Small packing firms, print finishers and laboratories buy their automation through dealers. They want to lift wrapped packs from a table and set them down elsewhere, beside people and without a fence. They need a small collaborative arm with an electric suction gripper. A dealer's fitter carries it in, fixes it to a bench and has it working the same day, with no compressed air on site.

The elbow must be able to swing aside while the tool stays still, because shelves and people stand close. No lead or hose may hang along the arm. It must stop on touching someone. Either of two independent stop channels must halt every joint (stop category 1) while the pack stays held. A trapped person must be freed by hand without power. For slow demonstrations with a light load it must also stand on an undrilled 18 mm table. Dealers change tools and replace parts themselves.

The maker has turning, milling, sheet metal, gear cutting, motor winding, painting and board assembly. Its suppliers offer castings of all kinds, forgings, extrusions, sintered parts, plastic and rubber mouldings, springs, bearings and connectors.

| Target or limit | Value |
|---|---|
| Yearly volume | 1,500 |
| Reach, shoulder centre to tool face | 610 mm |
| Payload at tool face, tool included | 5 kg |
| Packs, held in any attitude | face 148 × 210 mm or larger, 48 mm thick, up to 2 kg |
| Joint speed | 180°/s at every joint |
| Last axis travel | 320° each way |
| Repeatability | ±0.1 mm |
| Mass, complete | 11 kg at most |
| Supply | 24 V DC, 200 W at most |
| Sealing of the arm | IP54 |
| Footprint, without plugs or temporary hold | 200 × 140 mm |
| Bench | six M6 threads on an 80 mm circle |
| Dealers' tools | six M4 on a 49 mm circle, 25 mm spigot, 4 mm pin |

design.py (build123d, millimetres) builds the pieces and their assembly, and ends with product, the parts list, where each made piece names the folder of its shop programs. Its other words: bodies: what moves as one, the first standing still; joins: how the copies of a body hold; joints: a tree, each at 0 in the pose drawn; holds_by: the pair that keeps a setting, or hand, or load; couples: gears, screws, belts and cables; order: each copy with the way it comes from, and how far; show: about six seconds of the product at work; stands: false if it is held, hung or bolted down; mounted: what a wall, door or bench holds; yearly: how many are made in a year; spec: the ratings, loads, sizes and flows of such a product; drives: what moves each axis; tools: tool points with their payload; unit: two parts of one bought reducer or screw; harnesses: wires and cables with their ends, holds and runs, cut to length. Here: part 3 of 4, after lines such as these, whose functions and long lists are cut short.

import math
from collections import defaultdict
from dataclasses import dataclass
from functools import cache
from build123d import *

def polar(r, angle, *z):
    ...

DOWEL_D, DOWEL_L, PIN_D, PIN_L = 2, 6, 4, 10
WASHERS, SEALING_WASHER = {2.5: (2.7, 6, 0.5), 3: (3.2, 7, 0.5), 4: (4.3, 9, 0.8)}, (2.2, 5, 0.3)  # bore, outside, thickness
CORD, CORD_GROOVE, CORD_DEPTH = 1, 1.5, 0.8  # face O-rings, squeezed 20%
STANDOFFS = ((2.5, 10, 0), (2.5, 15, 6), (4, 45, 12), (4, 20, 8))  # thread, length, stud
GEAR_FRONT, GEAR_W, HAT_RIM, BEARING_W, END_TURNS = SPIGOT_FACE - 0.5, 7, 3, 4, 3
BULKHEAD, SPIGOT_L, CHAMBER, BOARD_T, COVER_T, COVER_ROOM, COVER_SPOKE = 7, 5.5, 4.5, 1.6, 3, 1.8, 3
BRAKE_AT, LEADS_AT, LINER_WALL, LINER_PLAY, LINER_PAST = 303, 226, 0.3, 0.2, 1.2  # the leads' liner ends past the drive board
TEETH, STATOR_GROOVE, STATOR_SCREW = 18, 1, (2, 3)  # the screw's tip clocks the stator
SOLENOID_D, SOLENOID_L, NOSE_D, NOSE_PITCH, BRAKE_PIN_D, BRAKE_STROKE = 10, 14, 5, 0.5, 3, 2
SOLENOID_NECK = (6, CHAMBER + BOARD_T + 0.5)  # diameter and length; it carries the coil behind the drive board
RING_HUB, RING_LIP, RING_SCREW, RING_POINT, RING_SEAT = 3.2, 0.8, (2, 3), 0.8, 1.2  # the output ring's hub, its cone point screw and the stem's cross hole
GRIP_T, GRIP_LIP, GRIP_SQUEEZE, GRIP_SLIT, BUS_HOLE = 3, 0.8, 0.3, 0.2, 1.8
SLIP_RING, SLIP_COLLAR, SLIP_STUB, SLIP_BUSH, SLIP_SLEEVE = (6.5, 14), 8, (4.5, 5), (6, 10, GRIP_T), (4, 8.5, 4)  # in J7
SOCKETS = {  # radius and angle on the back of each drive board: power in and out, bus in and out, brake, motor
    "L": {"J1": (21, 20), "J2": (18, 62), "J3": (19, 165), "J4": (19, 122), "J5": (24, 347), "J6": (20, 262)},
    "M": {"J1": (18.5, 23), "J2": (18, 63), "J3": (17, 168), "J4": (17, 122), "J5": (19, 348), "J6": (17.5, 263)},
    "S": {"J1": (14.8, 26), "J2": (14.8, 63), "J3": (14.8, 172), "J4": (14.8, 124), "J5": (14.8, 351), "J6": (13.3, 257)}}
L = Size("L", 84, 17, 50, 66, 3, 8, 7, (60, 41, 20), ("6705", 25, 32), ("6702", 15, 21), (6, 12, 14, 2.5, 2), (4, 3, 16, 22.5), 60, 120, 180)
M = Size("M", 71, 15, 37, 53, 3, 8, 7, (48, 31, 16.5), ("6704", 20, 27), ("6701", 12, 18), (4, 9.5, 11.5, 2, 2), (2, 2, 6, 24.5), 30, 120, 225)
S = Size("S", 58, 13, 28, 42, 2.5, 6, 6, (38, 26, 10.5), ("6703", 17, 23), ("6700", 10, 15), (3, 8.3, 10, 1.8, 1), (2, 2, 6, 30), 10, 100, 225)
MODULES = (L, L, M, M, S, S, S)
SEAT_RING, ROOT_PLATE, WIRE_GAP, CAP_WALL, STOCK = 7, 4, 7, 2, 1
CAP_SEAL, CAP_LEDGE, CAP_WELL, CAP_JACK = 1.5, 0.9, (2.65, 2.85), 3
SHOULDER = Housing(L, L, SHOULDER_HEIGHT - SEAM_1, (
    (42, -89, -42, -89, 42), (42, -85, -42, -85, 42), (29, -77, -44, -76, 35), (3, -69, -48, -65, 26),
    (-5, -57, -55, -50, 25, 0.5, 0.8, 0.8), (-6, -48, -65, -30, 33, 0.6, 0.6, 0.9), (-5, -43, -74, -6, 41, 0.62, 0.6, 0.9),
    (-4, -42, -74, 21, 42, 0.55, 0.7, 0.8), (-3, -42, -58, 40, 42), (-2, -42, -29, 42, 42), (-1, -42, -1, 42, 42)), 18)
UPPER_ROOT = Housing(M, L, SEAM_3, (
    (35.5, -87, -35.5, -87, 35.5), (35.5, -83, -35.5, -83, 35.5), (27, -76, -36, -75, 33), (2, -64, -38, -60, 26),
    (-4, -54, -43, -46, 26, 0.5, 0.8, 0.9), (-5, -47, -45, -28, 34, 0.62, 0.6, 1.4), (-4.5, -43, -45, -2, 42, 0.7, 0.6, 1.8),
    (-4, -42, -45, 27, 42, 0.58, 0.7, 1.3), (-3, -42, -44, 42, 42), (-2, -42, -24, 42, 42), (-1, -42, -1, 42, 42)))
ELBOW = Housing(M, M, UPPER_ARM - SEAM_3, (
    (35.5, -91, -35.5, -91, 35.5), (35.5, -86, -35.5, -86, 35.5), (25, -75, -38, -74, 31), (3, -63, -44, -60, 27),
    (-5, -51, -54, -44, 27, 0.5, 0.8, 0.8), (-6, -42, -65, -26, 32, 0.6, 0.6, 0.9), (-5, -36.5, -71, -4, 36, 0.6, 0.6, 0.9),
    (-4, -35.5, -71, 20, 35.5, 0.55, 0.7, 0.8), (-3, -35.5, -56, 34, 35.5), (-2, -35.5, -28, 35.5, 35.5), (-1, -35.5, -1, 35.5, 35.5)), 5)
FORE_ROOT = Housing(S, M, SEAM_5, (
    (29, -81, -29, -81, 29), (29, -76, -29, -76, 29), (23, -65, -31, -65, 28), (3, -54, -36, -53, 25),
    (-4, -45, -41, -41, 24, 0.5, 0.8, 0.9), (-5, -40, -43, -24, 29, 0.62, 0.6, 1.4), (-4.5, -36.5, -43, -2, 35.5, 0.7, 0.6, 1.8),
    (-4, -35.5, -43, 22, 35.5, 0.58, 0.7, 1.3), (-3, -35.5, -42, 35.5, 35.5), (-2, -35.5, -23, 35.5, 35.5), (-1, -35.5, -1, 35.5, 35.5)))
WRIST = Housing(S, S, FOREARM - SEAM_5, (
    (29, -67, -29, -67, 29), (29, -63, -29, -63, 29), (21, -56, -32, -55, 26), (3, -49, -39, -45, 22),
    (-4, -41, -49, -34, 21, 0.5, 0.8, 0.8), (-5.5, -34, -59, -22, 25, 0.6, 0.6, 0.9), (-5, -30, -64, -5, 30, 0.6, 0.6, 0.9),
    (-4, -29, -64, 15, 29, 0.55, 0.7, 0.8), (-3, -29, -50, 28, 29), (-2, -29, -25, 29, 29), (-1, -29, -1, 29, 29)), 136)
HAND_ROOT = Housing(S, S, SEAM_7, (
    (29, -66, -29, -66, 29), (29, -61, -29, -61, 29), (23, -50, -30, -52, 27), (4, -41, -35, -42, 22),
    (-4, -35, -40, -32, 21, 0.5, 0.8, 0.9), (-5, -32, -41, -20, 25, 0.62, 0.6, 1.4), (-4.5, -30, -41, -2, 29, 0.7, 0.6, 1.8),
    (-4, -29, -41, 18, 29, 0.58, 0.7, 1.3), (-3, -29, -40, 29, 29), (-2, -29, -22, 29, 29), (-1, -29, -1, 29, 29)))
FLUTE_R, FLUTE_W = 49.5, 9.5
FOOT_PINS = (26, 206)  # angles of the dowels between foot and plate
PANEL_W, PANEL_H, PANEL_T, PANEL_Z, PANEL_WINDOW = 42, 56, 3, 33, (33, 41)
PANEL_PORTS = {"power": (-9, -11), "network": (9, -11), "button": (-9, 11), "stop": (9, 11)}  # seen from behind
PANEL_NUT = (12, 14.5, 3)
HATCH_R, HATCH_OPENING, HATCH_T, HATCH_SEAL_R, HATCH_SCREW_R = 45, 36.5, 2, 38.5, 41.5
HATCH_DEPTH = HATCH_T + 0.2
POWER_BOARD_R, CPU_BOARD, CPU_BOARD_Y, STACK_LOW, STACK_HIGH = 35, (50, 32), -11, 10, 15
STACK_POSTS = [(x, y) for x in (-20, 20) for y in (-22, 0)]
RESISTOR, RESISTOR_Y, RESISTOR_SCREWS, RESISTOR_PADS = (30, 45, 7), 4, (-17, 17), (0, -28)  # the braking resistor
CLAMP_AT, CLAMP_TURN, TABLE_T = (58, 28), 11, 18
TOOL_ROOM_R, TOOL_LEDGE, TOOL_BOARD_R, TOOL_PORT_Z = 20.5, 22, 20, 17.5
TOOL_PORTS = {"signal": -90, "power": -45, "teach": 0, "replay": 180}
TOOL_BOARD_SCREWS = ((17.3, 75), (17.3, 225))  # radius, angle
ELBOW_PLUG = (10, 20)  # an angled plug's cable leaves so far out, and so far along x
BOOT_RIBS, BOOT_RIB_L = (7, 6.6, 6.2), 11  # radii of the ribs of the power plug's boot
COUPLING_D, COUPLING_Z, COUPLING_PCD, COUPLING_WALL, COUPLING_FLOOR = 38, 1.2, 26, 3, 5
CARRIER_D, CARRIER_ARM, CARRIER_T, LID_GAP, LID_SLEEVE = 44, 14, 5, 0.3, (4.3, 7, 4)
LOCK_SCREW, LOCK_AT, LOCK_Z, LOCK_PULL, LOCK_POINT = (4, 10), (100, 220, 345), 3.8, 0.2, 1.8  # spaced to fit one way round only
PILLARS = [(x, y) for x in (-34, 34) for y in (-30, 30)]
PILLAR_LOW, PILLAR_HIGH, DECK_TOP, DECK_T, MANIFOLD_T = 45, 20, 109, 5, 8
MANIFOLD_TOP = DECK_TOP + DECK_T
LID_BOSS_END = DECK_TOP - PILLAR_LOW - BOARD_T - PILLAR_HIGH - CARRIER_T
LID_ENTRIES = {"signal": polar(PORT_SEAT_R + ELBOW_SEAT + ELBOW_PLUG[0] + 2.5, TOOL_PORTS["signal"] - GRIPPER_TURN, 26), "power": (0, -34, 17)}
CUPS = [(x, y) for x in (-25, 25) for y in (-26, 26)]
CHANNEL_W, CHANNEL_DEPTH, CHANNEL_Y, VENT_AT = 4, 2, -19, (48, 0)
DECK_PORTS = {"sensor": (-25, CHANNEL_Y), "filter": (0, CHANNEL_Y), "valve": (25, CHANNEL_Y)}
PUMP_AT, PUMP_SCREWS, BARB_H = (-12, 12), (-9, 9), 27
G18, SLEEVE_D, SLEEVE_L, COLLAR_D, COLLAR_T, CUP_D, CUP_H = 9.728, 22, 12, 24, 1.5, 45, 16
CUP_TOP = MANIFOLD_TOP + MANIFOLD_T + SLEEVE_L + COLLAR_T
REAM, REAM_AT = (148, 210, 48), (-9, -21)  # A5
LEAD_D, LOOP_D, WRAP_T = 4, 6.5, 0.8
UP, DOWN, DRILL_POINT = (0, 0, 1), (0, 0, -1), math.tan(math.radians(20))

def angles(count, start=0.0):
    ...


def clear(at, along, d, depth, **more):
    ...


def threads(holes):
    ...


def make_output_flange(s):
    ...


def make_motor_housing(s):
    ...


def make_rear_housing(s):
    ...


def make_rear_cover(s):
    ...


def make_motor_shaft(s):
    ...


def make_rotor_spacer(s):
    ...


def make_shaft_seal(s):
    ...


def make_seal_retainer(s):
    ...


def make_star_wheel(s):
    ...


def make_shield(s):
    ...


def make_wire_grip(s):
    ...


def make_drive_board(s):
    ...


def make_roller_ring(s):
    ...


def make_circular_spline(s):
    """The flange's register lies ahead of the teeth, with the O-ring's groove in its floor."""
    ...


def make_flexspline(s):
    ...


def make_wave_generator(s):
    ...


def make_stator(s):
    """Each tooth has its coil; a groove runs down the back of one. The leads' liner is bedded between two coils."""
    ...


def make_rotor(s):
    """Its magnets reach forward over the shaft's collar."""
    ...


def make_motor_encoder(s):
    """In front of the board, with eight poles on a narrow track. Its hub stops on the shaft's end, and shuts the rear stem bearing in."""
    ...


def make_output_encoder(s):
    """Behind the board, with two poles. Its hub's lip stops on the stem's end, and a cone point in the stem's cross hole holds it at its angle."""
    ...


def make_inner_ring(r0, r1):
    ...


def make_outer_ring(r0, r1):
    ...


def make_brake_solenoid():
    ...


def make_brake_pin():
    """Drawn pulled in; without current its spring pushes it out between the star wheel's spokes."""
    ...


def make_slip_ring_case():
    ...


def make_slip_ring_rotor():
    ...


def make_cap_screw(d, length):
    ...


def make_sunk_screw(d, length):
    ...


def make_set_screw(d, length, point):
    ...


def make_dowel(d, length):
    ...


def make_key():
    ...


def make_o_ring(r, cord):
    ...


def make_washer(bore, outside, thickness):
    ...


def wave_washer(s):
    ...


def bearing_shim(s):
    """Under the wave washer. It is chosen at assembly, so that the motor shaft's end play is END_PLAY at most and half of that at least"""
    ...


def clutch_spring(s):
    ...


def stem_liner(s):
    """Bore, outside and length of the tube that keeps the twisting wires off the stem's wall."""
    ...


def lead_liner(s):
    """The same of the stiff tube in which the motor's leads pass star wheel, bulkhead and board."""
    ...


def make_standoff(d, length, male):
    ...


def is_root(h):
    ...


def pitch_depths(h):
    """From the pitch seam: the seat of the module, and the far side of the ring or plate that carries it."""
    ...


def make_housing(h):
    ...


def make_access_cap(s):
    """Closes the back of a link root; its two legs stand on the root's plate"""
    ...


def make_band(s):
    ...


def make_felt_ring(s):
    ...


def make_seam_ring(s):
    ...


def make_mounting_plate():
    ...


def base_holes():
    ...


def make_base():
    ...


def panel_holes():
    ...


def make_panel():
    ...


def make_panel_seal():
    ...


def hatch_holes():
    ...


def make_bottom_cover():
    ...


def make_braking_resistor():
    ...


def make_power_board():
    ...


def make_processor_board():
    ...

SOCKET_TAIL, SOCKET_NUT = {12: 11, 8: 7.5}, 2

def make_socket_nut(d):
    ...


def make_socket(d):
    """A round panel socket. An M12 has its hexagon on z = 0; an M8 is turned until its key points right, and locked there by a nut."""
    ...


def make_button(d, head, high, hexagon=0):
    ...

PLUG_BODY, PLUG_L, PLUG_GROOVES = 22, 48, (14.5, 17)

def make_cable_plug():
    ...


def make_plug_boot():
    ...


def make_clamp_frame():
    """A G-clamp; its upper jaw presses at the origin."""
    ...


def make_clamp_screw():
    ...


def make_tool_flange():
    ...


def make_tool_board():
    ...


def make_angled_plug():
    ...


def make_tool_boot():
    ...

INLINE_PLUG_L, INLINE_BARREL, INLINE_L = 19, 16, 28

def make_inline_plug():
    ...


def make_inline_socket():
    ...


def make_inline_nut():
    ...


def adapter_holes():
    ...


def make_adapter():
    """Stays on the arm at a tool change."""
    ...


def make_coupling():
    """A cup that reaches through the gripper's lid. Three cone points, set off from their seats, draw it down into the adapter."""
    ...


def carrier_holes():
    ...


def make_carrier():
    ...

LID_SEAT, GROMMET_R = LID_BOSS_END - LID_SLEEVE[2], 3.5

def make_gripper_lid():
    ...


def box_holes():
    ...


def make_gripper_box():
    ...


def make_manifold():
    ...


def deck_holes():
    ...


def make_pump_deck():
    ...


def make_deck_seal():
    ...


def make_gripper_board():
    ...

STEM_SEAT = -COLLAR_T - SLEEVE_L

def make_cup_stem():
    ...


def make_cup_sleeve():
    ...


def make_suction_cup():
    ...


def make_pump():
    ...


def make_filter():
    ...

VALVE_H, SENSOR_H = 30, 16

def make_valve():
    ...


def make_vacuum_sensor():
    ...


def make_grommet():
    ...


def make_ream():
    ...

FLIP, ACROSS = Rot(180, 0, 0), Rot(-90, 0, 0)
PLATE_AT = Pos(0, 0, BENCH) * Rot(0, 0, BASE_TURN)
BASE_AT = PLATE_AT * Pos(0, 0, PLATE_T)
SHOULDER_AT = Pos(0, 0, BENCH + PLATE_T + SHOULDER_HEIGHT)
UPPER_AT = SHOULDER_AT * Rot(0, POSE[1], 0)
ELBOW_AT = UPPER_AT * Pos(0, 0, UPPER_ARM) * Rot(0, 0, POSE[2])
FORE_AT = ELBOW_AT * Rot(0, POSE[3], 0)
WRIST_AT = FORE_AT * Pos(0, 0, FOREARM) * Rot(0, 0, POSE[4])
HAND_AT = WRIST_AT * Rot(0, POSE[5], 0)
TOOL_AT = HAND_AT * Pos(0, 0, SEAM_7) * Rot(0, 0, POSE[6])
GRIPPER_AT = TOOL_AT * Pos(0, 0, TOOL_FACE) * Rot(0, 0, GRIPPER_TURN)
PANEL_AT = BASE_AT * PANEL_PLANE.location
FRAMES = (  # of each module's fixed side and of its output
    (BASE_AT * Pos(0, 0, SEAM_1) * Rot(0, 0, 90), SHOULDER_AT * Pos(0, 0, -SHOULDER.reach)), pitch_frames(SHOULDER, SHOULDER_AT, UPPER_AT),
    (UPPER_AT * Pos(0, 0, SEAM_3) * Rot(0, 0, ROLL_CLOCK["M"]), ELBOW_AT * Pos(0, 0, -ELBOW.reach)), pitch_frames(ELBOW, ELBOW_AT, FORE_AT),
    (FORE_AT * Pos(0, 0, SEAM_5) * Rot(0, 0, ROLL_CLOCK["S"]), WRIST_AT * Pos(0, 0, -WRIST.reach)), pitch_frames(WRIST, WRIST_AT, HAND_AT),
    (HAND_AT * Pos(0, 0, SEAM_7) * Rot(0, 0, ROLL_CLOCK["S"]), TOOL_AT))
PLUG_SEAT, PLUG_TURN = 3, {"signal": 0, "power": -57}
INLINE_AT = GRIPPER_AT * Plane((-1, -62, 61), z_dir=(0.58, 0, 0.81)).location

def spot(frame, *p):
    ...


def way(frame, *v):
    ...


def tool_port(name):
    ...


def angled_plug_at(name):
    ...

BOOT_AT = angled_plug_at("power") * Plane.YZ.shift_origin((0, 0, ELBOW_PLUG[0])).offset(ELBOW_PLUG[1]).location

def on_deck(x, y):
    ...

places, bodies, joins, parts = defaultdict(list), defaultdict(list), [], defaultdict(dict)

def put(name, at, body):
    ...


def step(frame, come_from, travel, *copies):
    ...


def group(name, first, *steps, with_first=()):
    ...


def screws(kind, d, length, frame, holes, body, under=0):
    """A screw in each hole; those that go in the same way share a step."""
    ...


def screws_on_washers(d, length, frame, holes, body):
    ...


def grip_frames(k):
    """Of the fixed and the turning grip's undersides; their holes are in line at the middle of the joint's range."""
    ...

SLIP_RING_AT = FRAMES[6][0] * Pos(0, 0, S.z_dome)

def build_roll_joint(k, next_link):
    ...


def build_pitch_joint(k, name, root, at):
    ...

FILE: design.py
def build_base():
    def fit(name, at):
        return put(name, at, "base")

    def posts(name, z):
        return [fit(name, cover * Pos(x, y, z)) for x, y in STACK_POSTS]

    cover, panel = BASE_AT * Pos(0, 0, HATCH_DEPTH - HATCH_T), PANEL_AT * Pos(0, 0, -PANEL_T)
    clamps = [BASE_AT * Pos(side * CLAMP_AT[0], CLAMP_AT[1]) * Rot(0, 0, side * CLAMP_TURN) for side in (1, -1)]  # at both ends of the edge below the panel
    low = HATCH_T + STACK_LOW
    high = low + BOARD_T + STACK_HIGH
    ports = [fit(name, PANEL_AT * Pos(*at)) for name, at in zip(("Power socket", "Network socket", "Power button", "Stop socket"), PANEL_PORTS.values())]
    plugs = [fit(name, PANEL_AT * Pos(*PANEL_PORTS[name.split()[0].lower()], PLUG_SEAT)) for name in ("Power plug", "Power boot", "Network plug", "Stop plug")]
    nuts = [fit("Panel nut", panel * Pos(*at, -PANEL_NUT[2])) for at in PANEL_PORTS.values()]
    plate, pins = fit("Mounting plate", PLATE_AT), [fit("Locating pin", BASE_AT * Pos(polar(FLUTE_R, a, -PIN_L / 2))) for a in FOOT_PINS]
    joins.extend([pin, plate, "press"] for pin in pins)
    return [
        {"put": [plate]}, step(BASE_AT, UP, 15, *pins),
        group("controller", fit("Bottom cover", cover), step(cover, UP, 15, *posts("Standoff M2.5x10", HATCH_T)),
              step(cover, UP, 15, fit("Braking resistor", cover * Pos(0, RESISTOR_Y, HATCH_T))),
              *screws("Sunk", 2.5, 6, cover, hatch_holes()["posts"], "base"), *screws("Sunk", 2.5, 8, cover, hatch_holes()["resistor"], "base"),
              step(cover, UP, 15, fit("Power board", cover * Pos(0, 0, low))), step(cover, UP, 15, *posts("Standoff M2.5x15", low + BOARD_T)),
              step(cover, UP, 15, fit("Processor board", cover * Pos(0, CPU_BOARD_Y, high))),
              *screws("Cap", 2.5, 8, cover, [clear((x, y, high + BOARD_T), DOWN, 2.5, BOARD_T) for x, y in STACK_POSTS], "base")),
        group("panel", fit("Connector panel", panel), step(panel, UP, 20, *ports), step(panel, DOWN, 15, *nuts)),
        group("base", fit("Base", BASE_AT), step(panel, UP, 15, fit("Panel seal", panel * Pos(0, 0, -CORD_DEPTH / 2))), step(panel, UP, 25, "@panel"),
              *screws("Sunk", 2.5, 8, panel, panel_holes()["screws"], "base"),
              step(cover, DOWN, 10, fit("Bottom seal", cover * Pos(0, 0, HATCH_T + CORD_DEPTH / 2))),
              step(cover, DOWN, 50, "@controller"), *screws("Sunk", 2.5, 6, cover, hatch_holes()["rim"], "base")),
        step(BASE_AT, UP, 30, "@base"),
        *screws("Cap", 5, 20, BASE_AT, [h for h in base_holes()["foot"] if h.depth < 20], "base"),
        *screws("Cap", 5, 30, BASE_AT, [h for h in base_holes()["foot"] if h.depth > 20], "base"),
        step(panel, UP, 20, *plugs[:2]), step(panel, UP, 20, *plugs[2:]),
        *(step(clamp, (0, 1, 0), 60, fit("Clamp frame", clamp), fit("Clamp screw", clamp)) for clamp in clamps)]


def build_tool_flange():
    ports = [step(tool_port(port), UP, 15, put(name, tool_port(port), "tool"))
             for port, name in zip(TOOL_PORTS, ("Tool signal socket", "Tool power socket", "Teach button", "Replay button"))]
    ports += [step(tool_port(port), UP, 15, put("Socket nut", tool_port(port), "tool")) for port in PLUG_TURN]
    return group("tool flange", put("Tool flange", TOOL_AT, "tool"), step(TOOL_AT, DOWN, 30, put("Tool board", TOOL_AT * Pos(0, 0, TOOL_LEDGE) * FLIP, "tool")),
                 *screws("Cap", 2, 4, TOOL_AT, [clear(polar(r, a, TOOL_LEDGE - BOARD_T), UP, 2, BOARD_T) for r, a in TOOL_BOARD_SCREWS], "tool"), *ports)


def build_gripper():
    def fit(name, x=0, y=0, z=0, turn=Location()):
        return put(name, at * Pos(x, y, z) * turn, "tool")

    def each(name, spots, z):
        return [fit(name, x, y, z) for x, y in spots]

    at, deck, board = GRIPPER_AT, GRIPPER_AT * Pos(0, 0, DECK_TOP), DECK_TOP - PILLAR_LOW
    units = [put(name, on_deck(*DECK_PORTS[port]), "tool") for port, name in (("sensor", "Vacuum sensor"), ("filter", "Filter"), ("valve", "Release valve"))]
    adapter, pin = fit("Adapter"), fit("Locating pin", *adapter_holes()["pin"][0].at[:2], -PIN_L / 2)
    joins.append([pin, adapter, "press"])
    lock_r = COUPLING_D / 2 + LOCK_PULL - LOCK_POINT + LOCK_SCREW[1]
    return [
        group("adapter", adapter, step(at, DOWN, 15, pin)), step(at, UP, 20, "@adapter"), *screws("Cap", 4, 8, at, adapter_holes()["flange"], "tool"),
        group("deck", fit("Pump deck", z=DECK_TOP), step(at, DOWN, 20, put("Vacuum pump", on_deck(*PUMP_AT), "tool")),
              *screws("Sunk", 3, 10, deck, deck_holes()["pump"], "tool"), step(at, DOWN, 20, *units)),
        group("vacuum unit", fit("Manifold"), step(at, DOWN, 10, fit("Deck seal", z=MANIFOLD_TOP + CORD_DEPTH / 2)), step(at, DOWN, 10, "@deck"),
              step(at, DOWN, 20, *(put("Standoff M4x45", on_deck(x, y), "tool") for x, y in PILLARS)),
              step(at, DOWN, 10, fit("Gripper board", 0, 0, board, FLIP)),
              step(at, DOWN, 15, *(fit("Standoff M4x20", x, y, board - BOARD_T, FLIP) for x, y in PILLARS)),
              step(at, UP, 10, *each("Cup sleeve", CUPS, CUP_TOP + STEM_SEAT)), step(at, UP, 25, *each("Cup stem", CUPS, CUP_TOP)),
              step(at, UP, 15, *each("Suction cup", CUPS, CUP_TOP))),
        group("carrier", fit("Carrier", z=LID_BOSS_END), step(at, DOWN, 10, fit("Coupling")),
              *screws("Cap", 3, 10, at * Pos(0, 0, LID_BOSS_END), carrier_holes()["coupling"], "tool")),
        group("gripper", fit("Gripper lid"), step(at, DOWN, 30, *(fit("Grommet", x, y, z + 8) for x, y, z in LID_ENTRIES.values())),
              step(at, UP, 45, "@carrier"), step(at, UP, 30, "@vacuum unit"), step(at, DOWN, 25, *each("Lid sleeve", PILLARS, LID_SEAT)),
              *screws_on_washers(4, 16, at, [clear((x, y, LID_SEAT), UP, 4, LID_SLEEVE[2]) for x, y in PILLARS], "tool"),
              step(at, UP, 125, fit("Gripper box")), *screws("Sunk", 2.5, 8, at, box_holes(), "tool")),
        step(at, UP, 20, "@gripper"),
        *(step(at, polar(1, a, 0), 20, put("Lock screw", at * Plane(polar(lock_r, a, LOCK_Z), z_dir=polar(1, a, 0)).location, "tool")) for a in LOCK_AT),
        step(tool_port("signal"), UP, 15, put("Tool signal plug", angled_plug_at("signal"), "tool")),
        step(tool_port("power"), UP, 15, put("Tool power plug", angled_plug_at("power"), "tool"), put("Tool power boot", BOOT_AT, "tool")),
        step(at, (0, -1, 0), 30, put("Inline plug", INLINE_AT, "tool"), *(put(f"Inline {part}", INLINE_AT * FLIP, "tool") for part in ("socket", "nut"))),
        step(at, UP, 20, fit("Ream", *REAM_AT, CUP_TOP + CUP_H))]


order = [
    *build_base(),
    *build_roll_joint(0, put("Shoulder housing", SHOULDER_AT, "shoulder")), *build_pitch_joint(1, "Upper arm housing", UPPER_ROOT, UPPER_AT),
    *build_roll_joint(2, put("Elbow housing", ELBOW_AT, "elbow")), *build_pitch_joint(3, "Forearm housing", FORE_ROOT, FORE_AT),
    *build_roll_joint(4, put("Wrist housing", WRIST_AT, "wrist")), *build_pitch_joint(5, "Hand housing", HAND_ROOT, HAND_AT),
    build_tool_flange(), *build_roll_joint(6, "@tool flange"), *build_gripper()]


# ================================================================ wiring
# Rails: 24 V, 8.3 A peak and 4.2 A without end, from the outside supply through the power socket, a slow 6.3 A fuse, a soft-start switch
#   and an ideal diode; a slow 2 A fuse for each wire that leaves a medium joint; 5 V 1 A from the power board for the processor; 3.3 V made on each board.
# Stop: two lines of 24 V, behind a 1 A fuse, run beside the bus, and either one alone stops every joint. ARMED1 feeds the brakes and wakes the
#   gate drivers; ARMED2 lets the bridge and brake signals through. When a loop of the stop socket opens, the processor halts the arm, and 0.35 s
#   later each line is cut by a switch of its own, until a reset (stop category 1). If a line stays live, the processor trips the main switch.
#   Else logic and pump stay on, so the load is kept. The socket's plug bridges both loops; an outside stop button's lead takes its place.
# Braking: above 31.5 V the resistor on the bottom cover burns what the motors give back, up to 365 W. If its switch sticks, the processor trips
#   the main switch; failing that, the resistor's thermal fuse opens. If a brake pin drops on a turning motor, the star wheel slips; it also lets
#   a joint be forced by hand without power, to free a person. The pins are unloaded by their motors and pulled one after another,
#   with 0.5 A for 0.1 s, and then held at a quarter of the voltage.
# Each joint: its drive board feeds the motor (DRV8320H and six CSD18543Q3A, three leads), releases the brake (DMN6140L, two leads),
#   and reads the motor's ring with two sensors and the output's with four. Supply, CAN bus and stop lines go on from board to board through the stems.
# Tool board: both buttons, 24 V 1 A, two outputs, an input and RS485. Gripper board: pump, release valve and vacuum switch.
SUPPLY = ((22, 4.2), (22, 3.8), (24, 2.6), (24, 2.2), (24, 1.6), (24, 1.3), (24, 1), (24, 0.5))  # AWG and amps ahead of each board
STOP_LOOPS, SERIAL = ("FEED brown", "STOP1 white", "STOP2 blue", "GND black"), ("RS485A orange", "RS485B violet")
USER_SIGNALS = ("IN1 yellow", "IN2 green", "OUT1 grey", "OUT2 pink", *SERIAL, "GND black")
BOARD_LINK = ("+5V red", "GND black", "RAIL brown", "LOOP1 yellow", "LOOP2 green", "IDLE blue", "PERMIT grey", "ARMED1 white", "TRIP orange", "ARMED2 violet")
BUS = ("ARMED1 white", "CANH yellow", "CANL green", "ARMED2 violet")
STOP_PINS = [polar(2.9, a) for a in angles(9, 120)] + [polar(1.1, a) for a in angles(3, -60)]  # the 12-pole A-coded M12, IEC 61076-2-101
PHASES = {"L": (18, 10), "M": (22, 6.2), "S": (26, 2.1)}  # AWG and rated amps of the motors
# Free lengths in the links. A roll module is plugged 45 mm clear of its tube's mouth, and its leads coil up behind it as it goes in.
SUPPLY_CUT = (165, 120, 205, 124, 180, 102, 165, 42)

BUS_CUT = (155, 132, 210, 132, 188, 118, 170, 42)
REAR_CUT, BRAKE_CUT, MOTOR_CUT = 27, 20, {"L": 61.5, "M": 55, "S": 48}  # behind a drive board: to the fixed grip, the brake and the motor
SLIP_RING_CUT = 50
TWIST_SLACK, WIRE_PITCH = 1, 2.2
LINK_WAYS = ((SHOULDER, SHOULDER_AT), (UPPER_ROOT, UPPER_AT * FLIP), (ELBOW, ELBOW_AT), (FORE_ROOT, FORE_AT * FLIP), (WRIST, WRIST_AT), (HAND_ROOT, HAND_AT * FLIP))
harnesses = []


def plug(board, ref, **more):
    return {"board": board, "ref": ref, **more}


def end(copy, by, frame, at, out, row=(1, 0, 0), **more):
    return {"on": copy, "by": by, "at": spot(frame, *at), "out": way(frame, *out), "row": way(frame, *row), **more}


def through(frame, *points):
    return [spot(frame, *p) for p in points]


def harness(name, after, a, b, via, wires=(), cover=None, **more):
    """From end a to end b. A wire is: net, pin at a, pin at b, kind, amps."""
    run = ["a", *via, "b"]
    harnesses.append({"name": name, "after": after, "ends": {"a": a, "b": b}, "runs": [{"via": run, "cover": cover} if cover else run],
                      "wires": [[net, f"a.{i}", f"b.{j}", kind, amps] for net, i, j, kind, amps in wires], **more})


def nets(wires):
    return [wire.split()[0] for wire in wires]


def pin_to_pin(kind, amps, *wires):
    """Each net with its colour, from pin 1 on."""
    return [(wire.split()[0], k, k, f"{kind} {wire.split()[1]}", amps) for k, wire in enumerate(wires, 1) if wire]


def behind_board(k, r, angle, height):
    return spot(FRAMES[k][0], *polar(r, angle, MODULES[k].z_cover - height))


def link_way(k, x):
    """Through the neck of the link after joint k, along its closed side; in a root, once round the service loop."""
    h, at = LINK_WAYS[k]

    def row(n, share):
        ya, za, yb, zb = h.rows[n][:4]
        return x, ya + share * (yb - ya), za + share * (zb - za)

    gap = -pitch_depths(h)[1] - WIRE_GAP / 2
    if not is_root(h):
        return through(at, row(3, 0.5), row(4, 0.7), row(5, 0.8))
    _, y, z = row(3, 0.5)
    loop = [(math.copysign(15, x) * across, y + 9 * deep, z + 9 - 3 * n + x / 2) for n, a in enumerate(range(-90, 271, 90)) for across, deep in [polar(1, a)]]
    return through(at, (x, gap, -12), (x, gap, -h.pitch.skin_r), *loop[1:])


def trunk(k):
    """Supply and bus to board k (7 is the tool board), from the board before it and through that joint's stem.

    Each is a finished harness: the small plug at its first end passes the stem, and the slit grips go on afterwards."""
    (gauge, amps), pairs = SUPPLY[k], [s.pairs for s in (L, *MODULES, S)[k:k + 2]]
    count = min(pairs)
    live = "OUT{}>+24V" if k and MODULES[k - 1] is M else "+24V"
    supply = [(net.format(n + 1), 1 + n + side * pairs[0], 1 + n + side * pairs[1], f"AWG{gauge} PTFE flex {colour}", amps / count)
              for side, (net, colour) in enumerate(((live, "red"), ("GND", "black"))) for n in range(count)]
    bus = [(net, i, j - (k == 7), kind, 0.3 if net == "ARMED1" else load) for net, i, j, kind, load in pin_to_pin("AWG28 PTFE flex", 0.05, *BUS) if k < 7 or "CAN" in net]
    for name, side, source, socket_in, socket_out, tool_socket, wires, cut, keyed in (
            ("Supply", 1, "Power board-1", "J1", "J2", "J1", supply, SUPPLY_CUT[k], {}),
            ("Bus", -1, "Processor board-1", "J3", "J4", "J2", bus, BUS_CUT[k], {"keyed": "inputs white, outputs black"})):
        if k < 7:
            b, arrive = plug(parts[k]["Drive board"], socket_in, **keyed), [behind_board(k, *SOCKETS[MODULES[k].name][socket_in], 14 + side)]
        else:
            b, arrive = plug("Tool board-1", tool_socket), through(TOOL_AT, (6 * side, 4, 13), (14 * side, 0, 12), (11 * side, -6, 8))
        if k == 0:
            slack = through(BASE_AT, *(polar(24 + 3 * side, 200 + 60 * n, 50 + n + 2 * side) for n in range(4)))
            harness(f"{name} 1", "Processor board-1", plug(source, "J2", **keyed), b, [cut, *slack, *arrive], wires, "twisted")
            continue
        s, p, (rear, front) = MODULES[k - 1], parts[k - 1], grip_frames(k - 1)
        a, (r, angle), x = plug(p["Drive board"], socket_out, **keyed), SOCKETS[s.name][socket_out], side * s.way_r
        leave = [REAR_CUT, behind_board(k - 1, r / 2, angle - 10 * side, 18)]
        holds = {hold: {"by": p[grip], "after": p[grip], "at": spot(at, x, 0, GRIP_T / 2), "along": way(at, *UP)}
                 for hold, grip, at in (("rear", "Rear grip", rear), ("front", "Front grip", front)) if grip in p}
        if k < 7:
            lane = math.copysign(3, (FRAMES[k - 1][1].inverse() * front * Pos(x, 0, 0)).position.X)
            twist = round(s.z_grip - s.z_dome - GRIP_LIP + TWIST_SLACK, 1)
            harness(f"{name} {k + 1}", p["Lined"], a, b, [*leave, "rear", twist, "front", cut, *link_way(k - 1, lane), *arrive], wires, "twisted", holds=holds)
        else:
            case, rotor = (end(f"Slip ring {part}-1", "lead", SLIP_RING_AT, (1.1 * side, 0, z), out, (0, 1, 0), pitch=1.1)
                           for part, z, out in (("case", 0, DOWN), ("rotor", SLIP_RING[1] + SLIP_STUB[1], UP)))
            harness(f"{name} 8", p["Lined"], a, case, leave, wires, "twisted")
            harness(f"{name} 9", p["Lined"], rotor, b, [SLIP_RING_CUT, "front", cut, *arrive], [(net, j, j, *rest) for net, _, j, *rest in wires], "twisted", holds=holds)


for k in range(8):
    trunk(k)
for k, (s, (fixed, _)) in enumerate(zip(MODULES, FRAMES)):
    p, (gauge, amps) = parts[k], PHASES[s.name]
    root = fixed * Pos(polar(s.leads_r, LEADS_AT, s.z_leads + END_TURNS))
    # The tall MR30 ends close under a bulb's wall, so its leads are soldered in sideways, toward the axis
    angled = {} if s is S else {"exit": way(fixed, *polar(-1, SOCKETS[s.name]["J6"][1], 0))}
    bend = (15, LEADS_AT + 12, 15) if s is S else (s.leads_r / 2, LEADS_AT, 16)
    harness(f"Motor {k + 1}", p["Lead liner"],  # liner and plug go on the leads before the stator is fitted
            end(p["Stator"], "lead", root, (0, 0, 0), DOWN, pins={str(n): spot(root, *polar(s.liner_d / 5.5, a, 0)) for n, a in enumerate(angles(3), 1)}),
            plug(p["Drive board"], "J6", fitted_in_place=True, after=p["Rear cover"], **angled),
            [MOTOR_CUT[s.name], behind_board(k, s.leads_r, LEADS_AT, 4), behind_board(k, *bend)],
            pin_to_pin(f"AWG{gauge} PTFE flex", amps, "U brown", "V blue", "W white"))
    coil = fixed * Rot(0, 0, BRAKE_AT) * Pos(s.brake_r, 0, s.z_floor - SOLENOID_NECK[1] - SOLENOID_L + 2)
    harness(f"Brake {k + 1}", p["Rear cover"], end(p["Brake solenoid"], "lead", coil, (0, SOLENOID_D / 2, 0), (0, 1, 0), pitch=1),
            plug(p["Drive board"], "J5"), [BRAKE_CUT], pin_to_pin("AWG30 PTFE", 0.13, "ARMED1 red", "BRAKE black"))

for name, port, copy, board, ref, wires, cover, cut, points in (
        ("Inlet", "power", "Power socket-1", "Power", "J1",  # pins of the L-coded M12, IEC 61076-2-111
         [("VIN", 1, 1, "AWG18 silicone red", 4.5), ("GND", 3, 2, "AWG18 silicone black", 4.5)], None, 60, ((14, 32, 27), (20, 22, 42))),
        ("Button", "button", "Power button-1", "Power", "J4", pin_to_pin("AWG26", 0.01, "ON white", "GND black", "LAMP blue"), None, 72, ((10, 32, 47), (9, 20, 52), (3, 22, 38))),
        ("Stop", "stop", "Stop socket-1", "Power", "J3", pin_to_pin("AWG26", 0.01, *STOP_LOOPS), None, 72, ((-9, 32, 44), (-12, 19, 49), (-12, 20, 38))),
        ("User signals", "stop", "Stop socket-1", "Processor", "J4",  # on pins 5 to 11, after the stop loops
         [(net, len(STOP_LOOPS) + i, *rest) for net, i, *rest in pin_to_pin("AWG28", 0.1, *USER_SIGNALS)], "twisted", 94, ((-8, 30, 50), (-7, 10, 54), (-7, -14, 51))),
        ("Ethernet", "network", "Network socket-1", "Processor", "J3",  # pins of the D-coded M12, IEC 61076-2-101
         [(net, pin, k, f"AWG28 {colour}", 0.02) for k, (net, pin, colour) in enumerate((("TX+", 1, "yellow"), ("TX-", 3, "orange"), ("RX+", 2, "white"), ("RX-", 4, "blue")), 1)],
         "twisted", 66, ((-4, 34, 28), (-3, 18, 40), (-7, 6, 47)))):
    tail = PANEL_AT * Pos(*PANEL_PORTS[port], -SOCKET_TAIL[12])
    cups = {str(wire[1]): STOP_PINS[wire[1] - 1] for wire in wires if port == "stop"}
    middle = tuple(sum(map(Vector, cups.values()), Vector()) / len(wires))
    pins = {"pins": {pin: spot(tail, *at, 0) for pin, at in cups.items()}} if cups else {"pitch": 7 / wires[-1][1]}
    harness(name, copy, end(copy, "solder", tail, middle, DOWN, **pins), plug(f"{board} board-1", ref), [cut, *through(BASE_AT, *points)], wires, cover)
harness("Processor supply", "Processor board-1", plug("Power board-1", "J5"), plug("Processor board-1", "J1"), [42, *through(BASE_AT, (5, 15, 36), (6, 8, 44))],
        pin_to_pin("AWG28", 0.3, *BOARD_LINK))
harness("Braking resistor", "Power board-1",
        end("Braking resistor-1", "lead", places["Braking resistor"][0], (0, -RESISTOR[1] / 2, 2.5), (0, -1, 0), pitch=WIRE_PITCH),
        plug("Power board-1", "J6", out=list(DOWN)), [15], pin_to_pin("AWG20 PTFE", 2.1, "+24V red", "DUMP white"))
for port, drawn, length, by, kind, across, amps, reach, cut in (("power", "Power boot-1", PLUG_L, "M12 power", "black 2x1.5 cable", 7, 4.5, 40, 96),
                                                                 ("network", "Network plug-1", PLUG_BODY, "M12 4", "black Cat5e cable", 5, 0.1, 37, 95)):
    at = PANEL_AT * Pos(*PANEL_PORTS[port], PLUG_SEAT + length)
    harness(f"{port.title()} cable", drawn, end(f"{port.title()} socket-1", by, at, (0, 0, 0), UP, drawn=drawn),
            {"by": "open", "at": spot(at, 0, -75, reach), "out": way(at, 0, 1, 0)}, [cut, spot(at, 0, -22, 28)],
            cables=[{"kind": kind, "d": across, "from": "a", "to": "b", "amps": amps}])

SIGNALS, TOOL_POWER = ("GRIP white", "DROP green", "HELD yellow", "GND black"), ("TOOL24 brown", None, "GND blue")
for port, copy, ref, cut, wires in (
        ("power", "Tool power socket-1", "J3", 16, pin_to_pin("AWG28 PTFE", 0.4, *TOOL_POWER)),
        ("signal", "Tool signal socket-1", "J4", 17, pin_to_pin("AWG30 PTFE", 0.01, *SIGNALS, *SERIAL)),
        ("teach", "Teach button-1", "J5", 13, pin_to_pin("AWG30 PTFE", 0.01, "TEACH green", "GND black", "LAMP1 red")),
        ("replay", "Replay button-1", "J6", 14, pin_to_pin("AWG30 PTFE", 0.01, "REPLAY blue", "GND black", "LAMP2 red"))):
    harness(f"Flange {port}", copy, end(copy, "lead", tool_port(port), (0, 0, -SOCKET_TAIL[8]), DOWN, (0, 1, 0), pitch=1),
            plug("Tool board-1", ref, keyed="by the colour of its lead"), [cut], wires)


def tool_plug(port, poles, drawn="plug", boot=0):
    return end(f"Tool {port} socket-1", f"M8 {poles}", angled_plug_at(port), (ELBOW_PLUG[1] + boot, 0, ELBOW_PLUG[0]), (1, 0, 0), UP, drawn=f"Tool {port} {drawn}-1")


def gland(copy, z):
    return {"by": copy, "at": spot(INLINE_AT, 0, 0, z), "along": way(INLINE_AT, *UP)}


def lead(wires, to, across=LEAD_D):
    cores = [[net, str(i), str(j), kind.split()[-1], amps] for net, i, j, kind, amps in wires]
    return [{"kind": f"grey {len(wires)}x0.14 cable", "d": across, "from": "a", "to": to, "cores": cores}]


def into_gripper(port, start, ref, wires, outside, inside, **holds):
    """A lead that goes through its grommet in the lid, is stripped behind it and ends on the gripper board."""
    x, y, z = LID_ENTRIES[port]
    grommet, down = f"Grommet-{list(LID_ENTRIES).index(port) + 1}", way(GRIPPER_AT, *UP)
    harnesses.append({
        "name": f"Gripper {port}", "after": grommet,
        "ends": {"a": start | {"after": start["drawn"]}, "s": {"by": "strip", "body": "tool", "at": spot(GRIPPER_AT, x, y, z + 15), "along": down},
                 "b": plug("Gripper board-1", ref, fitted_in_place=True, after="@vacuum unit")},
        "holds": {"lid": {"by": grommet, "at": spot(GRIPPER_AT, x, y, z + 5), "along": down}, **holds},
        "runs": [*outside, ["lid", 10, "s", inside, "b"]], "cables": lead(wires, "s"),
        "wires": [[net, f"s.{i}", f"b.{j}", kind, amps] for net, i, j, kind, amps in wires]})


POWER_CORES = pin_to_pin("AWG26", 0.4, *TOOL_POWER)
harness("Tool lead", "Inline plug-1", tool_plug("power", 3, "boot", len(BOOT_RIBS) * BOOT_RIB_L),
        end("Inline socket-1", "M17 3", INLINE_AT, (0, 0, 0), UP, drawn="Inline plug-1", mates="Gripper power.a"),
        [], cables=lead(POWER_CORES, "b", LOOP_D), holds={"gland": gland("Inline plug-1", INLINE_PLUG_L)},
        runs=[{"via": ["a", 136, *through(GRIPPER_AT, (68, -32, 36), (69, -44, 58), (56, -54, 80), (34, -61, 92)), "gland"], "cover": "grey spiral"},
              ["gland", INLINE_PLUG_L, "b"]])
into_gripper("power", end("Inline plug-1", "M17 3", INLINE_AT, (0, 0, 0), DOWN, drawn="Inline socket-1", mates="Tool lead.b"), "J1", POWER_CORES,
             [["a", INLINE_L, "gland"], {"via": ["gland", 86, *through(GRIPPER_AT, (-22, -59, 20), (-16, -52, 2), (-5, -40, 2)), "lid"], "cover": "grey spiral"}],
             38, gland=gland("Inline nut-1", -INLINE_L))
into_gripper("signal", tool_plug("signal", 6), "J2", pin_to_pin("AWG26", 0.01, *SIGNALS), [{"via": ["a", 21.5, "lid"], "cover": "grey spiral"}], 38)

harness("Vacuum hose", "Filter-1", end("Filter-1", "fitting", on_deck(*DECK_PORTS["filter"]), (-15, 0, BARB_H), (-1, 0, 0), UP),
        end("Vacuum pump-1", "fitting", on_deck(*PUMP_AT), (-22, 0, BARB_H), (-1, 0, 0), UP),
        [67, *through(GRIPPER_AT, (-34, CHANNEL_Y, DECK_TOP - BARB_H), (-47, -1, DECK_TOP - BARB_H))], cables=[{"kind": "silicone hose 4x2.5", "d": 4, "from": "a", "to": "b"}])
for name, copy, frame, at, ref, cut, wires, points in (
        ("Pump", "Vacuum pump-1", on_deck(*PUMP_AT), (54, 0, 28.5), "J3", 55, pin_to_pin("AWG24", 0.25, "PUMP red", "GND black"), ((46, 9, 62), (40, 8, 45))),
        ("Valve", "Release valve-1", on_deck(*DECK_PORTS["valve"]), (0, 0, VALVE_H), "J4", 62, pin_to_pin("AWG26", 0.09, "VALVE red", "GND black"), ((35, -13, 70), (45, -11, 62), (39, -10, 46))),
        ("Sensor", "Vacuum sensor-1", on_deck(*DECK_PORTS["sensor"]), (0, 0, SENSOR_H), "J5", 76, pin_to_pin("AWG26", 0.02, "+24V brown", "HELD black", "GND blue"),
         ((-32, -22, 85), (-45, -16, 64), (-40, -10, 46)))):
    harness(name, "Gripper board-1", end(copy, "lead", frame, at, UP, (0, 1, 0), pitch=1.6), plug("Gripper board-1", ref), [cut, *through(GRIPPER_AT, *points)], wires)
if __name__ == "__main__":
    assembly = Compound(children=[
        *[at * make_mounting_plate() for at in places["Mounting plate"]],  # Mounting plate
        *[at * make_dowel(PIN_D, PIN_L) for at in places["Locating pin"]],  # Locating pin
        *[at * make_base() for at in places["Base"]],  # Base
        *[at * make_socket(12) for at in places["Power socket"]],  # Power socket
        *[at * make_socket(12) for at in places["Network socket"]],  # Network socket
        *[at * make_button(12, 14, 3) for at in places["Power button"]],  # Power button
        *[at * make_socket(12) for at in places["Stop socket"]],  # Stop socket
        *[at * make_cable_plug() for at in places["Power plug"]],  # Power plug
        *[at * make_plug_boot() for at in places["Power boot"]],  # Power boot
        *[at * make_cable_plug() for at in places["Network plug"]],  # Network plug
        *[at * make_cable_plug() for at in places["Stop plug"]],  # Stop plug
        *[at * make_washer(*PANEL_NUT) for at in places["Panel nut"]],  # Panel nut
        *[at * make_bottom_cover() for at in places["Bottom cover"]],  # Bottom cover
        *[at * make_braking_resistor() for at in places["Braking resistor"]],  # Braking resistor
        *[at * make_standoff(*STANDOFFS[0]) for at in places["Standoff M2.5x10"]],  # Standoff M2.5x10
        *[at * make_power_board() for at in places["Power board"]],  # Power board
        *[at * make_standoff(*STANDOFFS[1]) for at in places["Standoff M2.5x15"]],  # Standoff M2.5x15
        *[at * make_processor_board() for at in places["Processor board"]],  # Processor board
        *[at * make_panel() for at in places["Connector panel"]],  # Connector panel
        *[at * make_panel_seal() for at in places["Panel seal"]],  # Panel seal
        *[at * make_o_ring(HATCH_SEAL_R, CORD) for at in places["Bottom seal"]],  # Bottom seal
        *[at * make_clamp_frame() for at in places["Clamp frame"]],  # Clamp frame
        *[at * make_clamp_screw() for at in places["Clamp screw"]],  # Clamp screw
        *[at * make_housing(SHOULDER) for at in places["Shoulder housing"]],  # Shoulder housing
        *[at * make_motor_housing(L) for at in places["Motor housing L"]],  # Motor housing L
        *[at * make_o_ring(L.gland_ring_r, 1.5) for at in places["Seal O-ring L"]],  # Seal O-ring L
        *[at * make_shaft_seal(L) for at in places["Shaft seal L"]],  # Shaft seal L
        *[at * make_stator(L) for at in places["Stator L"]],  # Stator L
        *[at * make_shield(L) for at in places["Shield L"]],  # Shield L
        *[at * make_rear_housing(L) for at in places["Rear housing L"]],  # Rear housing L
        *[at * make_flexspline(L) for at in places["Flexspline L"]],  # Flexspline L
        *[at * make_roller_ring(L) for at in places["Roller ring L"]],  # Roller ring L
        *[at * make_drive_board(L) for at in places["Drive board L"]],  # Drive board L
        *[at * make_rear_cover(L) for at in places["Rear cover L"]],  # Rear cover L
        *[at * make_motor_shaft(L) for at in places["Motor shaft L"]],  # Motor shaft L
        *[at * make_rotor(L) for at in places["Rotor L"]],  # Rotor L
        *[at * make_star_wheel(L) for at in places["Star wheel L"]],  # Star wheel L
        *[at * make_washer(*clutch_spring(L)) for at in places["Clutch spring L"]],  # Clutch spring L
        *[at * make_rotor_spacer(L) for at in places["Rotor spacer L"]],  # Rotor spacer L
        *[at * make_wave_generator(L) for at in places["Wave generator L"]],  # Wave generator L
        *[at * make_motor_encoder(L) for at in places["Motor encoder L"]],  # Motor encoder L
        *[at * make_circular_spline(L) for at in places["Circular spline L"]],  # Circular spline L
        *[at * make_output_flange(L) for at in places["Output flange L"]],  # Output flange L
        *[at * make_output_encoder(L) for at in places["Output encoder L"]],  # Output encoder L
        *[at * make_wire_grip(L) for at in places["Wire grip L"]],  # Wire grip L
        *[at * make_seal_retainer(L) for at in places["Seal retainer L"]],  # Seal retainer L
        *[at * make_inner_ring(L.shaft_r, L.bearing_r) for at in places["Bearing 6705 inner"]],  # Bearing 6705 inner
        *[at * make_outer_ring(L.shaft_r, L.bearing_r) for at in places["Bearing 6705 outer"]],  # Bearing 6705 outer
        *[at * make_washer(*wave_washer(L)) for at in places["Wave washer L"]],  # Wave washer L
        *[at * make_washer(*bearing_shim(L)) for at in places["Bearing shim L"]],  # Bearing shim L
        *[at * make_inner_ring(L.stem_r, L.stem_bearing_r) for at in places["Bearing 6702 inner"]],  # Bearing 6702 inner
        *[at * make_outer_ring(L.stem_r, L.stem_bearing_r) for at in places["Bearing 6702 outer"]],  # Bearing 6702 outer
        *[at * make_key() for at in places["Key 3x3x5"]],  # Key 3x3x5
        *[at * make_brake_solenoid() for at in places["Brake solenoid"]],  # Brake solenoid
        *[at * make_brake_pin() for at in places["Brake pin"]],  # Brake pin
        *[at * make_o_ring(L.o_ring_r, CORD) for at in places["Face O-ring L"]],  # Face O-ring L
        *[at * make_o_ring(L.flange_ring_r, CORD) for at in places["Flange O-ring L"]],  # Flange O-ring L
        *[at * make_washer(*lead_liner(L)) for at in places["Lead liner L"]],  # Lead liner L
        *[at * make_washer(*stem_liner(L)) for at in places["Stem liner L"]],  # Stem liner L
        *[at * make_band(L) for at in places["Band L"]],  # Band L
        *[at * make_felt_ring(L) for at in places["Felt ring L"]],  # Felt ring L
        *[at * make_dowel(DOWEL_D, DOWEL_L) for at in places["Dowel"]],  # Dowel
        *[at * make_dowel(L.pin_d, L.pin_l) for at in places["Drive dowel"]],  # Drive dowel

        *[at * make_set_screw(*RING_SCREW, RING_POINT) for at in places["Encoder screw"]],  # Encoder screw
        *[at * make_seam_ring(L) for at in places["Seam ring L"]],  # Seam ring L
        *[at * make_housing(UPPER_ROOT) for at in places["Upper arm housing"]],  # Upper arm housing
        *[at * make_access_cap(L) for at in places["Access cap L"]],  # Access cap L
        *[at * make_o_ring(L.cap_ring_r, CAP_SEAL) for at in places["Cap O-ring L"]],  # Cap O-ring L
        *[at * make_washer(*SEALING_WASHER) for at in places["Sealing washer"]],  # Sealing washer
        *[at * make_housing(ELBOW) for at in places["Elbow housing"]],  # Elbow housing
        *[at * make_motor_housing(M) for at in places["Motor housing M"]],  # Motor housing M
        *[at * make_o_ring(M.gland_ring_r, 1.5) for at in places["Seal O-ring M"]],  # Seal O-ring M
        *[at * make_shaft_seal(M) for at in places["Shaft seal M"]],  # Shaft seal M
        *[at * make_stator(M) for at in places["Stator M"]],  # Stator M
        *[at * make_shield(M) for at in places["Shield M"]],  # Shield M
        *[at * make_rear_housing(M) for at in places["Rear housing M"]],  # Rear housing M
        *[at * make_flexspline(M) for at in places["Flexspline M"]],  # Flexspline M
        *[at * make_roller_ring(M) for at in places["Roller ring M"]],  # Roller ring M
        *[at * make_drive_board(M) for at in places["Drive board M"]],  # Drive board M
        *[at * make_rear_cover(M) for at in places["Rear cover M"]],  # Rear cover M
        *[at * make_motor_shaft(M) for at in places["Motor shaft M"]],  # Motor shaft M
        *[at * make_rotor(M) for at in places["Rotor M"]],  # Rotor M
        *[at * make_star_wheel(M) for at in places["Star wheel M"]],  # Star wheel M
        *[at * make_washer(*clutch_spring(M)) for at in places["Clutch spring M"]],  # Clutch spring M
        *[at * make_rotor_spacer(M) for at in places["Rotor spacer M"]],  # Rotor spacer M
        *[at * make_wave_generator(M) for at in places["Wave generator M"]],  # Wave generator M
        *[at * make_motor_encoder(M) for at in places["Motor encoder M"]],  # Motor encoder M
        *[at * make_circular_spline(M) for at in places["Circular spline M"]],  # Circular spline M
        *[at * make_output_flange(M) for at in places["Output flange M"]],  # Output flange M
        *[at * make_output_encoder(M) for at in places["Output encoder M"]],  # Output encoder M
        *[at * make_wire_grip(M) for at in places["Wire grip M"]],  # Wire grip M
        *[at * make_seal_retainer(M) for at in places["Seal retainer M"]],  # Seal retainer M
        *[at * make_inner_ring(M.shaft_r, M.bearing_r) for at in places["Bearing 6704 inner"]],  # Bearing 6704 inner
        *[at * make_outer_ring(M.shaft_r, M.bearing_r) for at in places["Bearing 6704 outer"]],  # Bearing 6704 outer
        *[at * make_washer(*wave_washer(M)) for at in places["Wave washer M"]],  # Wave washer M
        *[at * make_washer(*bearing_shim(M)) for at in places["Bearing shim M"]],  # Bearing shim M
        *[at * make_inner_ring(M.stem_r, M.stem_bearing_r) for at in places["Bearing 6701 inner"]],  # Bearing 6701 inner
        *[at * make_outer_ring(M.stem_r, M.stem_bearing_r) for at in places["Bearing 6701 outer"]],  # Bearing 6701 outer
        *[at * make_o_ring(M.o_ring_r, CORD) for at in places["Face O-ring M"]],  # Face O-ring M
        *[at * make_o_ring(M.flange_ring_r, CORD) for at in places["Flange O-ring M"]],  # Flange O-ring M
        *[at * make_washer(*lead_liner(M)) for at in places["Lead liner M"]],  # Lead liner M
        *[at * make_washer(*stem_liner(M)) for at in places["Stem liner M"]],  # Stem liner M
        *[at * make_band(M) for at in places["Band M"]],  # Band M
        *[at * make_felt_ring(M) for at in places["Felt ring M"]],  # Felt ring M
        *[at * make_seam_ring(M) for at in places["Seam ring M"]],  # Seam ring M
        *[at * make_housing(FORE_ROOT) for at in places["Forearm housing"]],  # Forearm housing
        *[at * make_access_cap(M) for at in places["Access cap M"]],  # Access cap M
        *[at * make_o_ring(M.cap_ring_r, CAP_SEAL) for at in places["Cap O-ring M"]],  # Cap O-ring M
        *[at * make_housing(WRIST) for at in places["Wrist housing"]],  # Wrist housing
        *[at * make_motor_housing(S) for at in places["Motor housing S"]],  # Motor housing S
        *[at * make_o_ring(S.gland_ring_r, 1.5) for at in places["Seal O-ring S"]],  # Seal O-ring S
        *[at * make_shaft_seal(S) for at in places["Shaft seal S"]],  # Shaft seal S
        *[at * make_stator(S) for at in places["Stator S"]],  # Stator S
        *[at * make_shield(S) for at in places["Shield S"]],  # Shield S
        *[at * make_rear_housing(S) for at in places["Rear housing S"]],  # Rear housing S
        *[at * make_flexspline(S) for at in places["Flexspline S"]],  # Flexspline S
        *[at * make_roller_ring(S) for at in places["Roller ring S"]],  # Roller ring S
        *[at * make_drive_board(S) for at in places["Drive board S"]],  # Drive board S
        *[at * make_rear_cover(S) for at in places["Rear cover S"]],  # Rear cover S
        *[at * make_motor_shaft(S) for at in places["Motor shaft S"]],  # Motor shaft S
        *[at * make_rotor(S) for at in places["Rotor S"]],  # Rotor S
        *[at * make_star_wheel(S) for at in places["Star wheel S"]],  # Star wheel S
        *[at * make_washer(*clutch_spring(S)) for at in places["Clutch spring S"]],  # Clutch spring S
        *[at * make_rotor_spacer(S) for at in places["Rotor spacer S"]],  # Rotor spacer S
        *[at * make_wave_generator(S) for at in places["Wave generator S"]],  # Wave generator S
        *[at * make_motor_encoder(S) for at in places["Motor encoder S"]],  # Motor encoder S
        *[at * make_circular_spline(S) for at in places["Circular spline S"]],  # Circular spline S
        *[at * make_output_flange(S) for at in places["Output flange S"]],  # Output flange S
        *[at * make_output_encoder(S) for at in places["Output encoder S"]],  # Output encoder S
        *[at * make_wire_grip(S) for at in places["Wire grip S"]],  # Wire grip S
        *[at * make_seal_retainer(S) for at in places["Seal retainer S"]],  # Seal retainer S
        *[at * make_inner_ring(S.shaft_r, S.bearing_r) for at in places["Bearing 6703 inner"]],  # Bearing 6703 inner
        *[at * make_outer_ring(S.shaft_r, S.bearing_r) for at in places["Bearing 6703 outer"]],  # Bearing 6703 outer
        *[at * make_washer(*wave_washer(S)) for at in places["Wave washer S"]],  # Wave washer S
        *[at * make_washer(*bearing_shim(S)) for at in places["Bearing shim S"]],  # Bearing shim S
        *[at * make_inner_ring(S.stem_r, S.stem_bearing_r) for at in places["Bearing 6700 inner"]],  # Bearing 6700 inner
        *[at * make_outer_ring(S.stem_r, S.stem_bearing_r) for at in places["Bearing 6700 outer"]],  # Bearing 6700 outer
        *[at * make_o_ring(S.o_ring_r, CORD) for at in places["Face O-ring S"]],  # Face O-ring S
        *[at * make_o_ring(S.flange_ring_r, CORD) for at in places["Flange O-ring S"]],  # Flange O-ring S
        *[at * make_washer(*lead_liner(S)) for at in places["Lead liner S"]],  # Lead liner S
        *[at * make_washer(*stem_liner(S)) for at in places["Stem liner S"]],  # Stem liner S
        *[at * make_slip_ring_case() for at in places["Slip ring case"]],  # Slip ring case
        *[at * make_slip_ring_rotor() for at in places["Slip ring rotor"]],  # Slip ring rotor
        *[at * make_washer(*SLIP_BUSH) for at in places["Slip ring bush"]],  # Slip ring bush
        *[at * make_washer(*SLIP_SLEEVE) for at in places["Slip ring sleeve"]],  # Slip ring sleeve
        *[at * make_band(S) for at in places["Band S"]],  # Band S
        *[at * make_felt_ring(S) for at in places["Felt ring S"]],  # Felt ring S
        *[at * make_seam_ring(S) for at in places["Seam ring S"]],  # Seam ring S
        *[at * make_housing(HAND_ROOT) for at in places["Hand housing"]],  # Hand housing
        *[at * make_access_cap(S) for at in places["Access cap S"]],  # Access cap S
        *[at * make_o_ring(S.cap_ring_r, CAP_SEAL) for at in places["Cap O-ring S"]],  # Cap O-ring S
        *[at * make_socket(8) for at in places["Tool signal socket"]],  # Tool signal socket
        *[at * make_socket(8) for at in places["Tool power socket"]],  # Tool power socket
        *[at * make_socket_nut(8) for at in places["Socket nut"]],  # Socket nut
        *[at * make_button(8, 12.5, 8, 4) for at in places["Teach button"]],  # Teach button
        *[at * make_button(8, 12.5, 8, 4) for at in places["Replay button"]],  # Replay button
        *[at * make_tool_flange() for at in places["Tool flange"]],  # Tool flange
        *[at * make_tool_board() for at in places["Tool board"]],  # Tool board
        *[at * make_vacuum_sensor() for at in places["Vacuum sensor"]],  # Vacuum sensor
        *[at * make_filter() for at in places["Filter"]],  # Filter
        *[at * make_valve() for at in places["Release valve"]],  # Release valve
        *[at * make_adapter() for at in places["Adapter"]],  # Adapter
        *[at * make_coupling() for at in places["Coupling"]],  # Coupling
        *[at * make_carrier() for at in places["Carrier"]],  # Carrier
        *[at * make_washer(*LID_SLEEVE) for at in places["Lid sleeve"]],  # Lid sleeve
        *[at * make_set_screw(*LOCK_SCREW, LOCK_POINT) for at in places["Lock screw"]],  # Lock screw
        *[at * make_gripper_lid() for at in places["Gripper lid"]],  # Gripper lid
        *[at * make_grommet() for at in places["Grommet"]],  # Grommet
        *[at * make_washer(*WASHERS[4]) for at in places["Washer"]],  # Washer
        *[at * make_washer(*WASHERS[3]) for at in places["Washer M3"]],  # Washer M3
        *[at * make_washer(*WASHERS[2.5]) for at in places["Washer M2.5"]],  # Washer M2.5
        *[at * make_pump_deck() for at in places["Pump deck"]],  # Pump deck
        *[at * make_pump() for at in places["Vacuum pump"]],  # Vacuum pump
        *[at * make_manifold() for at in places["Manifold"]],  # Manifold
        *[at * make_deck_seal() for at in places["Deck seal"]],  # Deck seal
        *[at * make_standoff(*STANDOFFS[2]) for at in places["Standoff M4x45"]],  # Standoff M4x45
        *[at * make_gripper_board() for at in places["Gripper board"]],  # Gripper board
        *[at * make_standoff(*STANDOFFS[3]) for at in places["Standoff M4x20"]],  # Standoff M4x20
        *[at * make_cup_sleeve() for at in places["Cup sleeve"]],  # Cup sleeve
        *[at * make_cup_stem() for at in places["Cup stem"]],  # Cup stem
        *[at * make_suction_cup() for at in places["Suction cup"]],  # Suction cup
        *[at * make_gripper_box() for at in places["Gripper box"]],  # Gripper box
        *[at * make_angled_plug() for at in places["Tool signal plug"]],  # Tool signal plug
        *[at * make_angled_plug() for at in places["Tool power plug"]],  # Tool power plug
        *[at * make_tool_boot() for at in places["Tool power boot"]],  # Tool power boot
        *[at * make_inline_plug() for at in places["Inline plug"]],  # Inline plug
        *[at * make_inline_socket() for at in places["Inline socket"]],  # Inline socket
        *[at * make_inline_nut() for at in places["Inline nut"]],  # Inline nut
        *[at * make_ream() for at in places["Ream"]],  # Ream
        *[at * make_sunk_screw(2.5, 6) for at in places["Sunk screw M2.5x6"]],  # Sunk screw M2.5x6
        *[at * make_cap_screw(2.5, 8) for at in places["Cap screw M2.5x8"]],  # Cap screw M2.5x8
        *[at * make_sunk_screw(2.5, 8) for at in places["Sunk screw M2.5x8"]],  # Sunk screw M2.5x8
        *[at * make_cap_screw(5, 20) for at in places["Cap screw M5x20"]],  # Cap screw M5x20
        *[at * make_cap_screw(5, 30) for at in places["Cap screw M5x30"]],  # Cap screw M5x30
        *[at * make_sunk_screw(2, 6) for at in places["Sunk screw M2x6"]],  # Sunk screw M2x6
        *[at * make_cap_screw(3, 20) for at in places["Cap screw M3x20"]],  # Cap screw M3x20
        *[at * make_cap_screw(3, 10) for at in places["Cap screw M3x10"]],  # Cap screw M3x10
        *[at * make_cap_screw(2, 8) for at in places["Cap screw M2x8"]],  # Cap screw M2x8
        *[at * make_sunk_screw(3, 6) for at in places["Sunk screw M3x6"]],  # Sunk screw M3x6
        *[at * make_sunk_screw(3, 8) for at in places["Sunk screw M3x8"]],  # Sunk screw M3x8
        *[at * make_cap_screw(3, 25) for at in places["Cap screw M3x25"]],  # Cap screw M3x25
        *[at * make_cap_screw(3, 30) for at in places["Cap screw M3x30"]],  # Cap screw M3x30
        *[at * make_set_screw(*STATOR_SCREW, 0.25) for at in places["Set screw M2x3"]],  # Set screw M2x3
        *[at * make_cap_screw(2, 6) for at in places["Cap screw M2x6"]],  # Cap screw M2x6
        *[at * make_cap_screw(3, 18) for at in places["Cap screw M3x18"]],  # Cap screw M3x18
        *[at * make_cap_screw(2.5, 16) for at in places["Cap screw M2.5x16"]],  # Cap screw M2.5x16
        *[at * make_cap_screw(2.5, 10) for at in places["Cap screw M2.5x10"]],  # Cap screw M2.5x10
        *[at * make_cap_screw(2.5, 22) for at in places["Cap screw M2.5x22"]],  # Cap screw M2.5x22
        *[at * make_cap_screw(2, 4) for at in places["Cap screw M2x4"]],  # Cap screw M2x4
        *[at * make_cap_screw(4, 8) for at in places["Cap screw M4x8"]],  # Cap screw M4x8
        *[at * make_sunk_screw(3, 10) for at in places["Sunk screw M3x10"]],  # Sunk screw M3x10
        *[at * make_cap_screw(4, 16) for at in places["Cap screw M4x16"]],  # Cap screw M4x16
    ])


# ================================================================ parts list
def made(name, material, finish, **more):
    return {name: {"folder": name.lower().replace(" ", "_"), "material": material, "finish": finish, **more}}


def bought(name, what, material, finish, grams=None, **more):
    return {name: {"bought": what, "material": material, "finish": finish, **({"grams": grams} if grams else {}), **more}}


def tapped_in(holes):
    return threads(sum(holes.values(), []))


def o_ring(name, r, cord):
    return {name: {"bought": f"ORING {2 * r - cord:g}x{cord}"}}


CAST, BAR, HARD_BAR, WHITE = "aluminium A356", "aluminium 6061-T6", "aluminium 7075-T6", "white paint"
pieces = {}
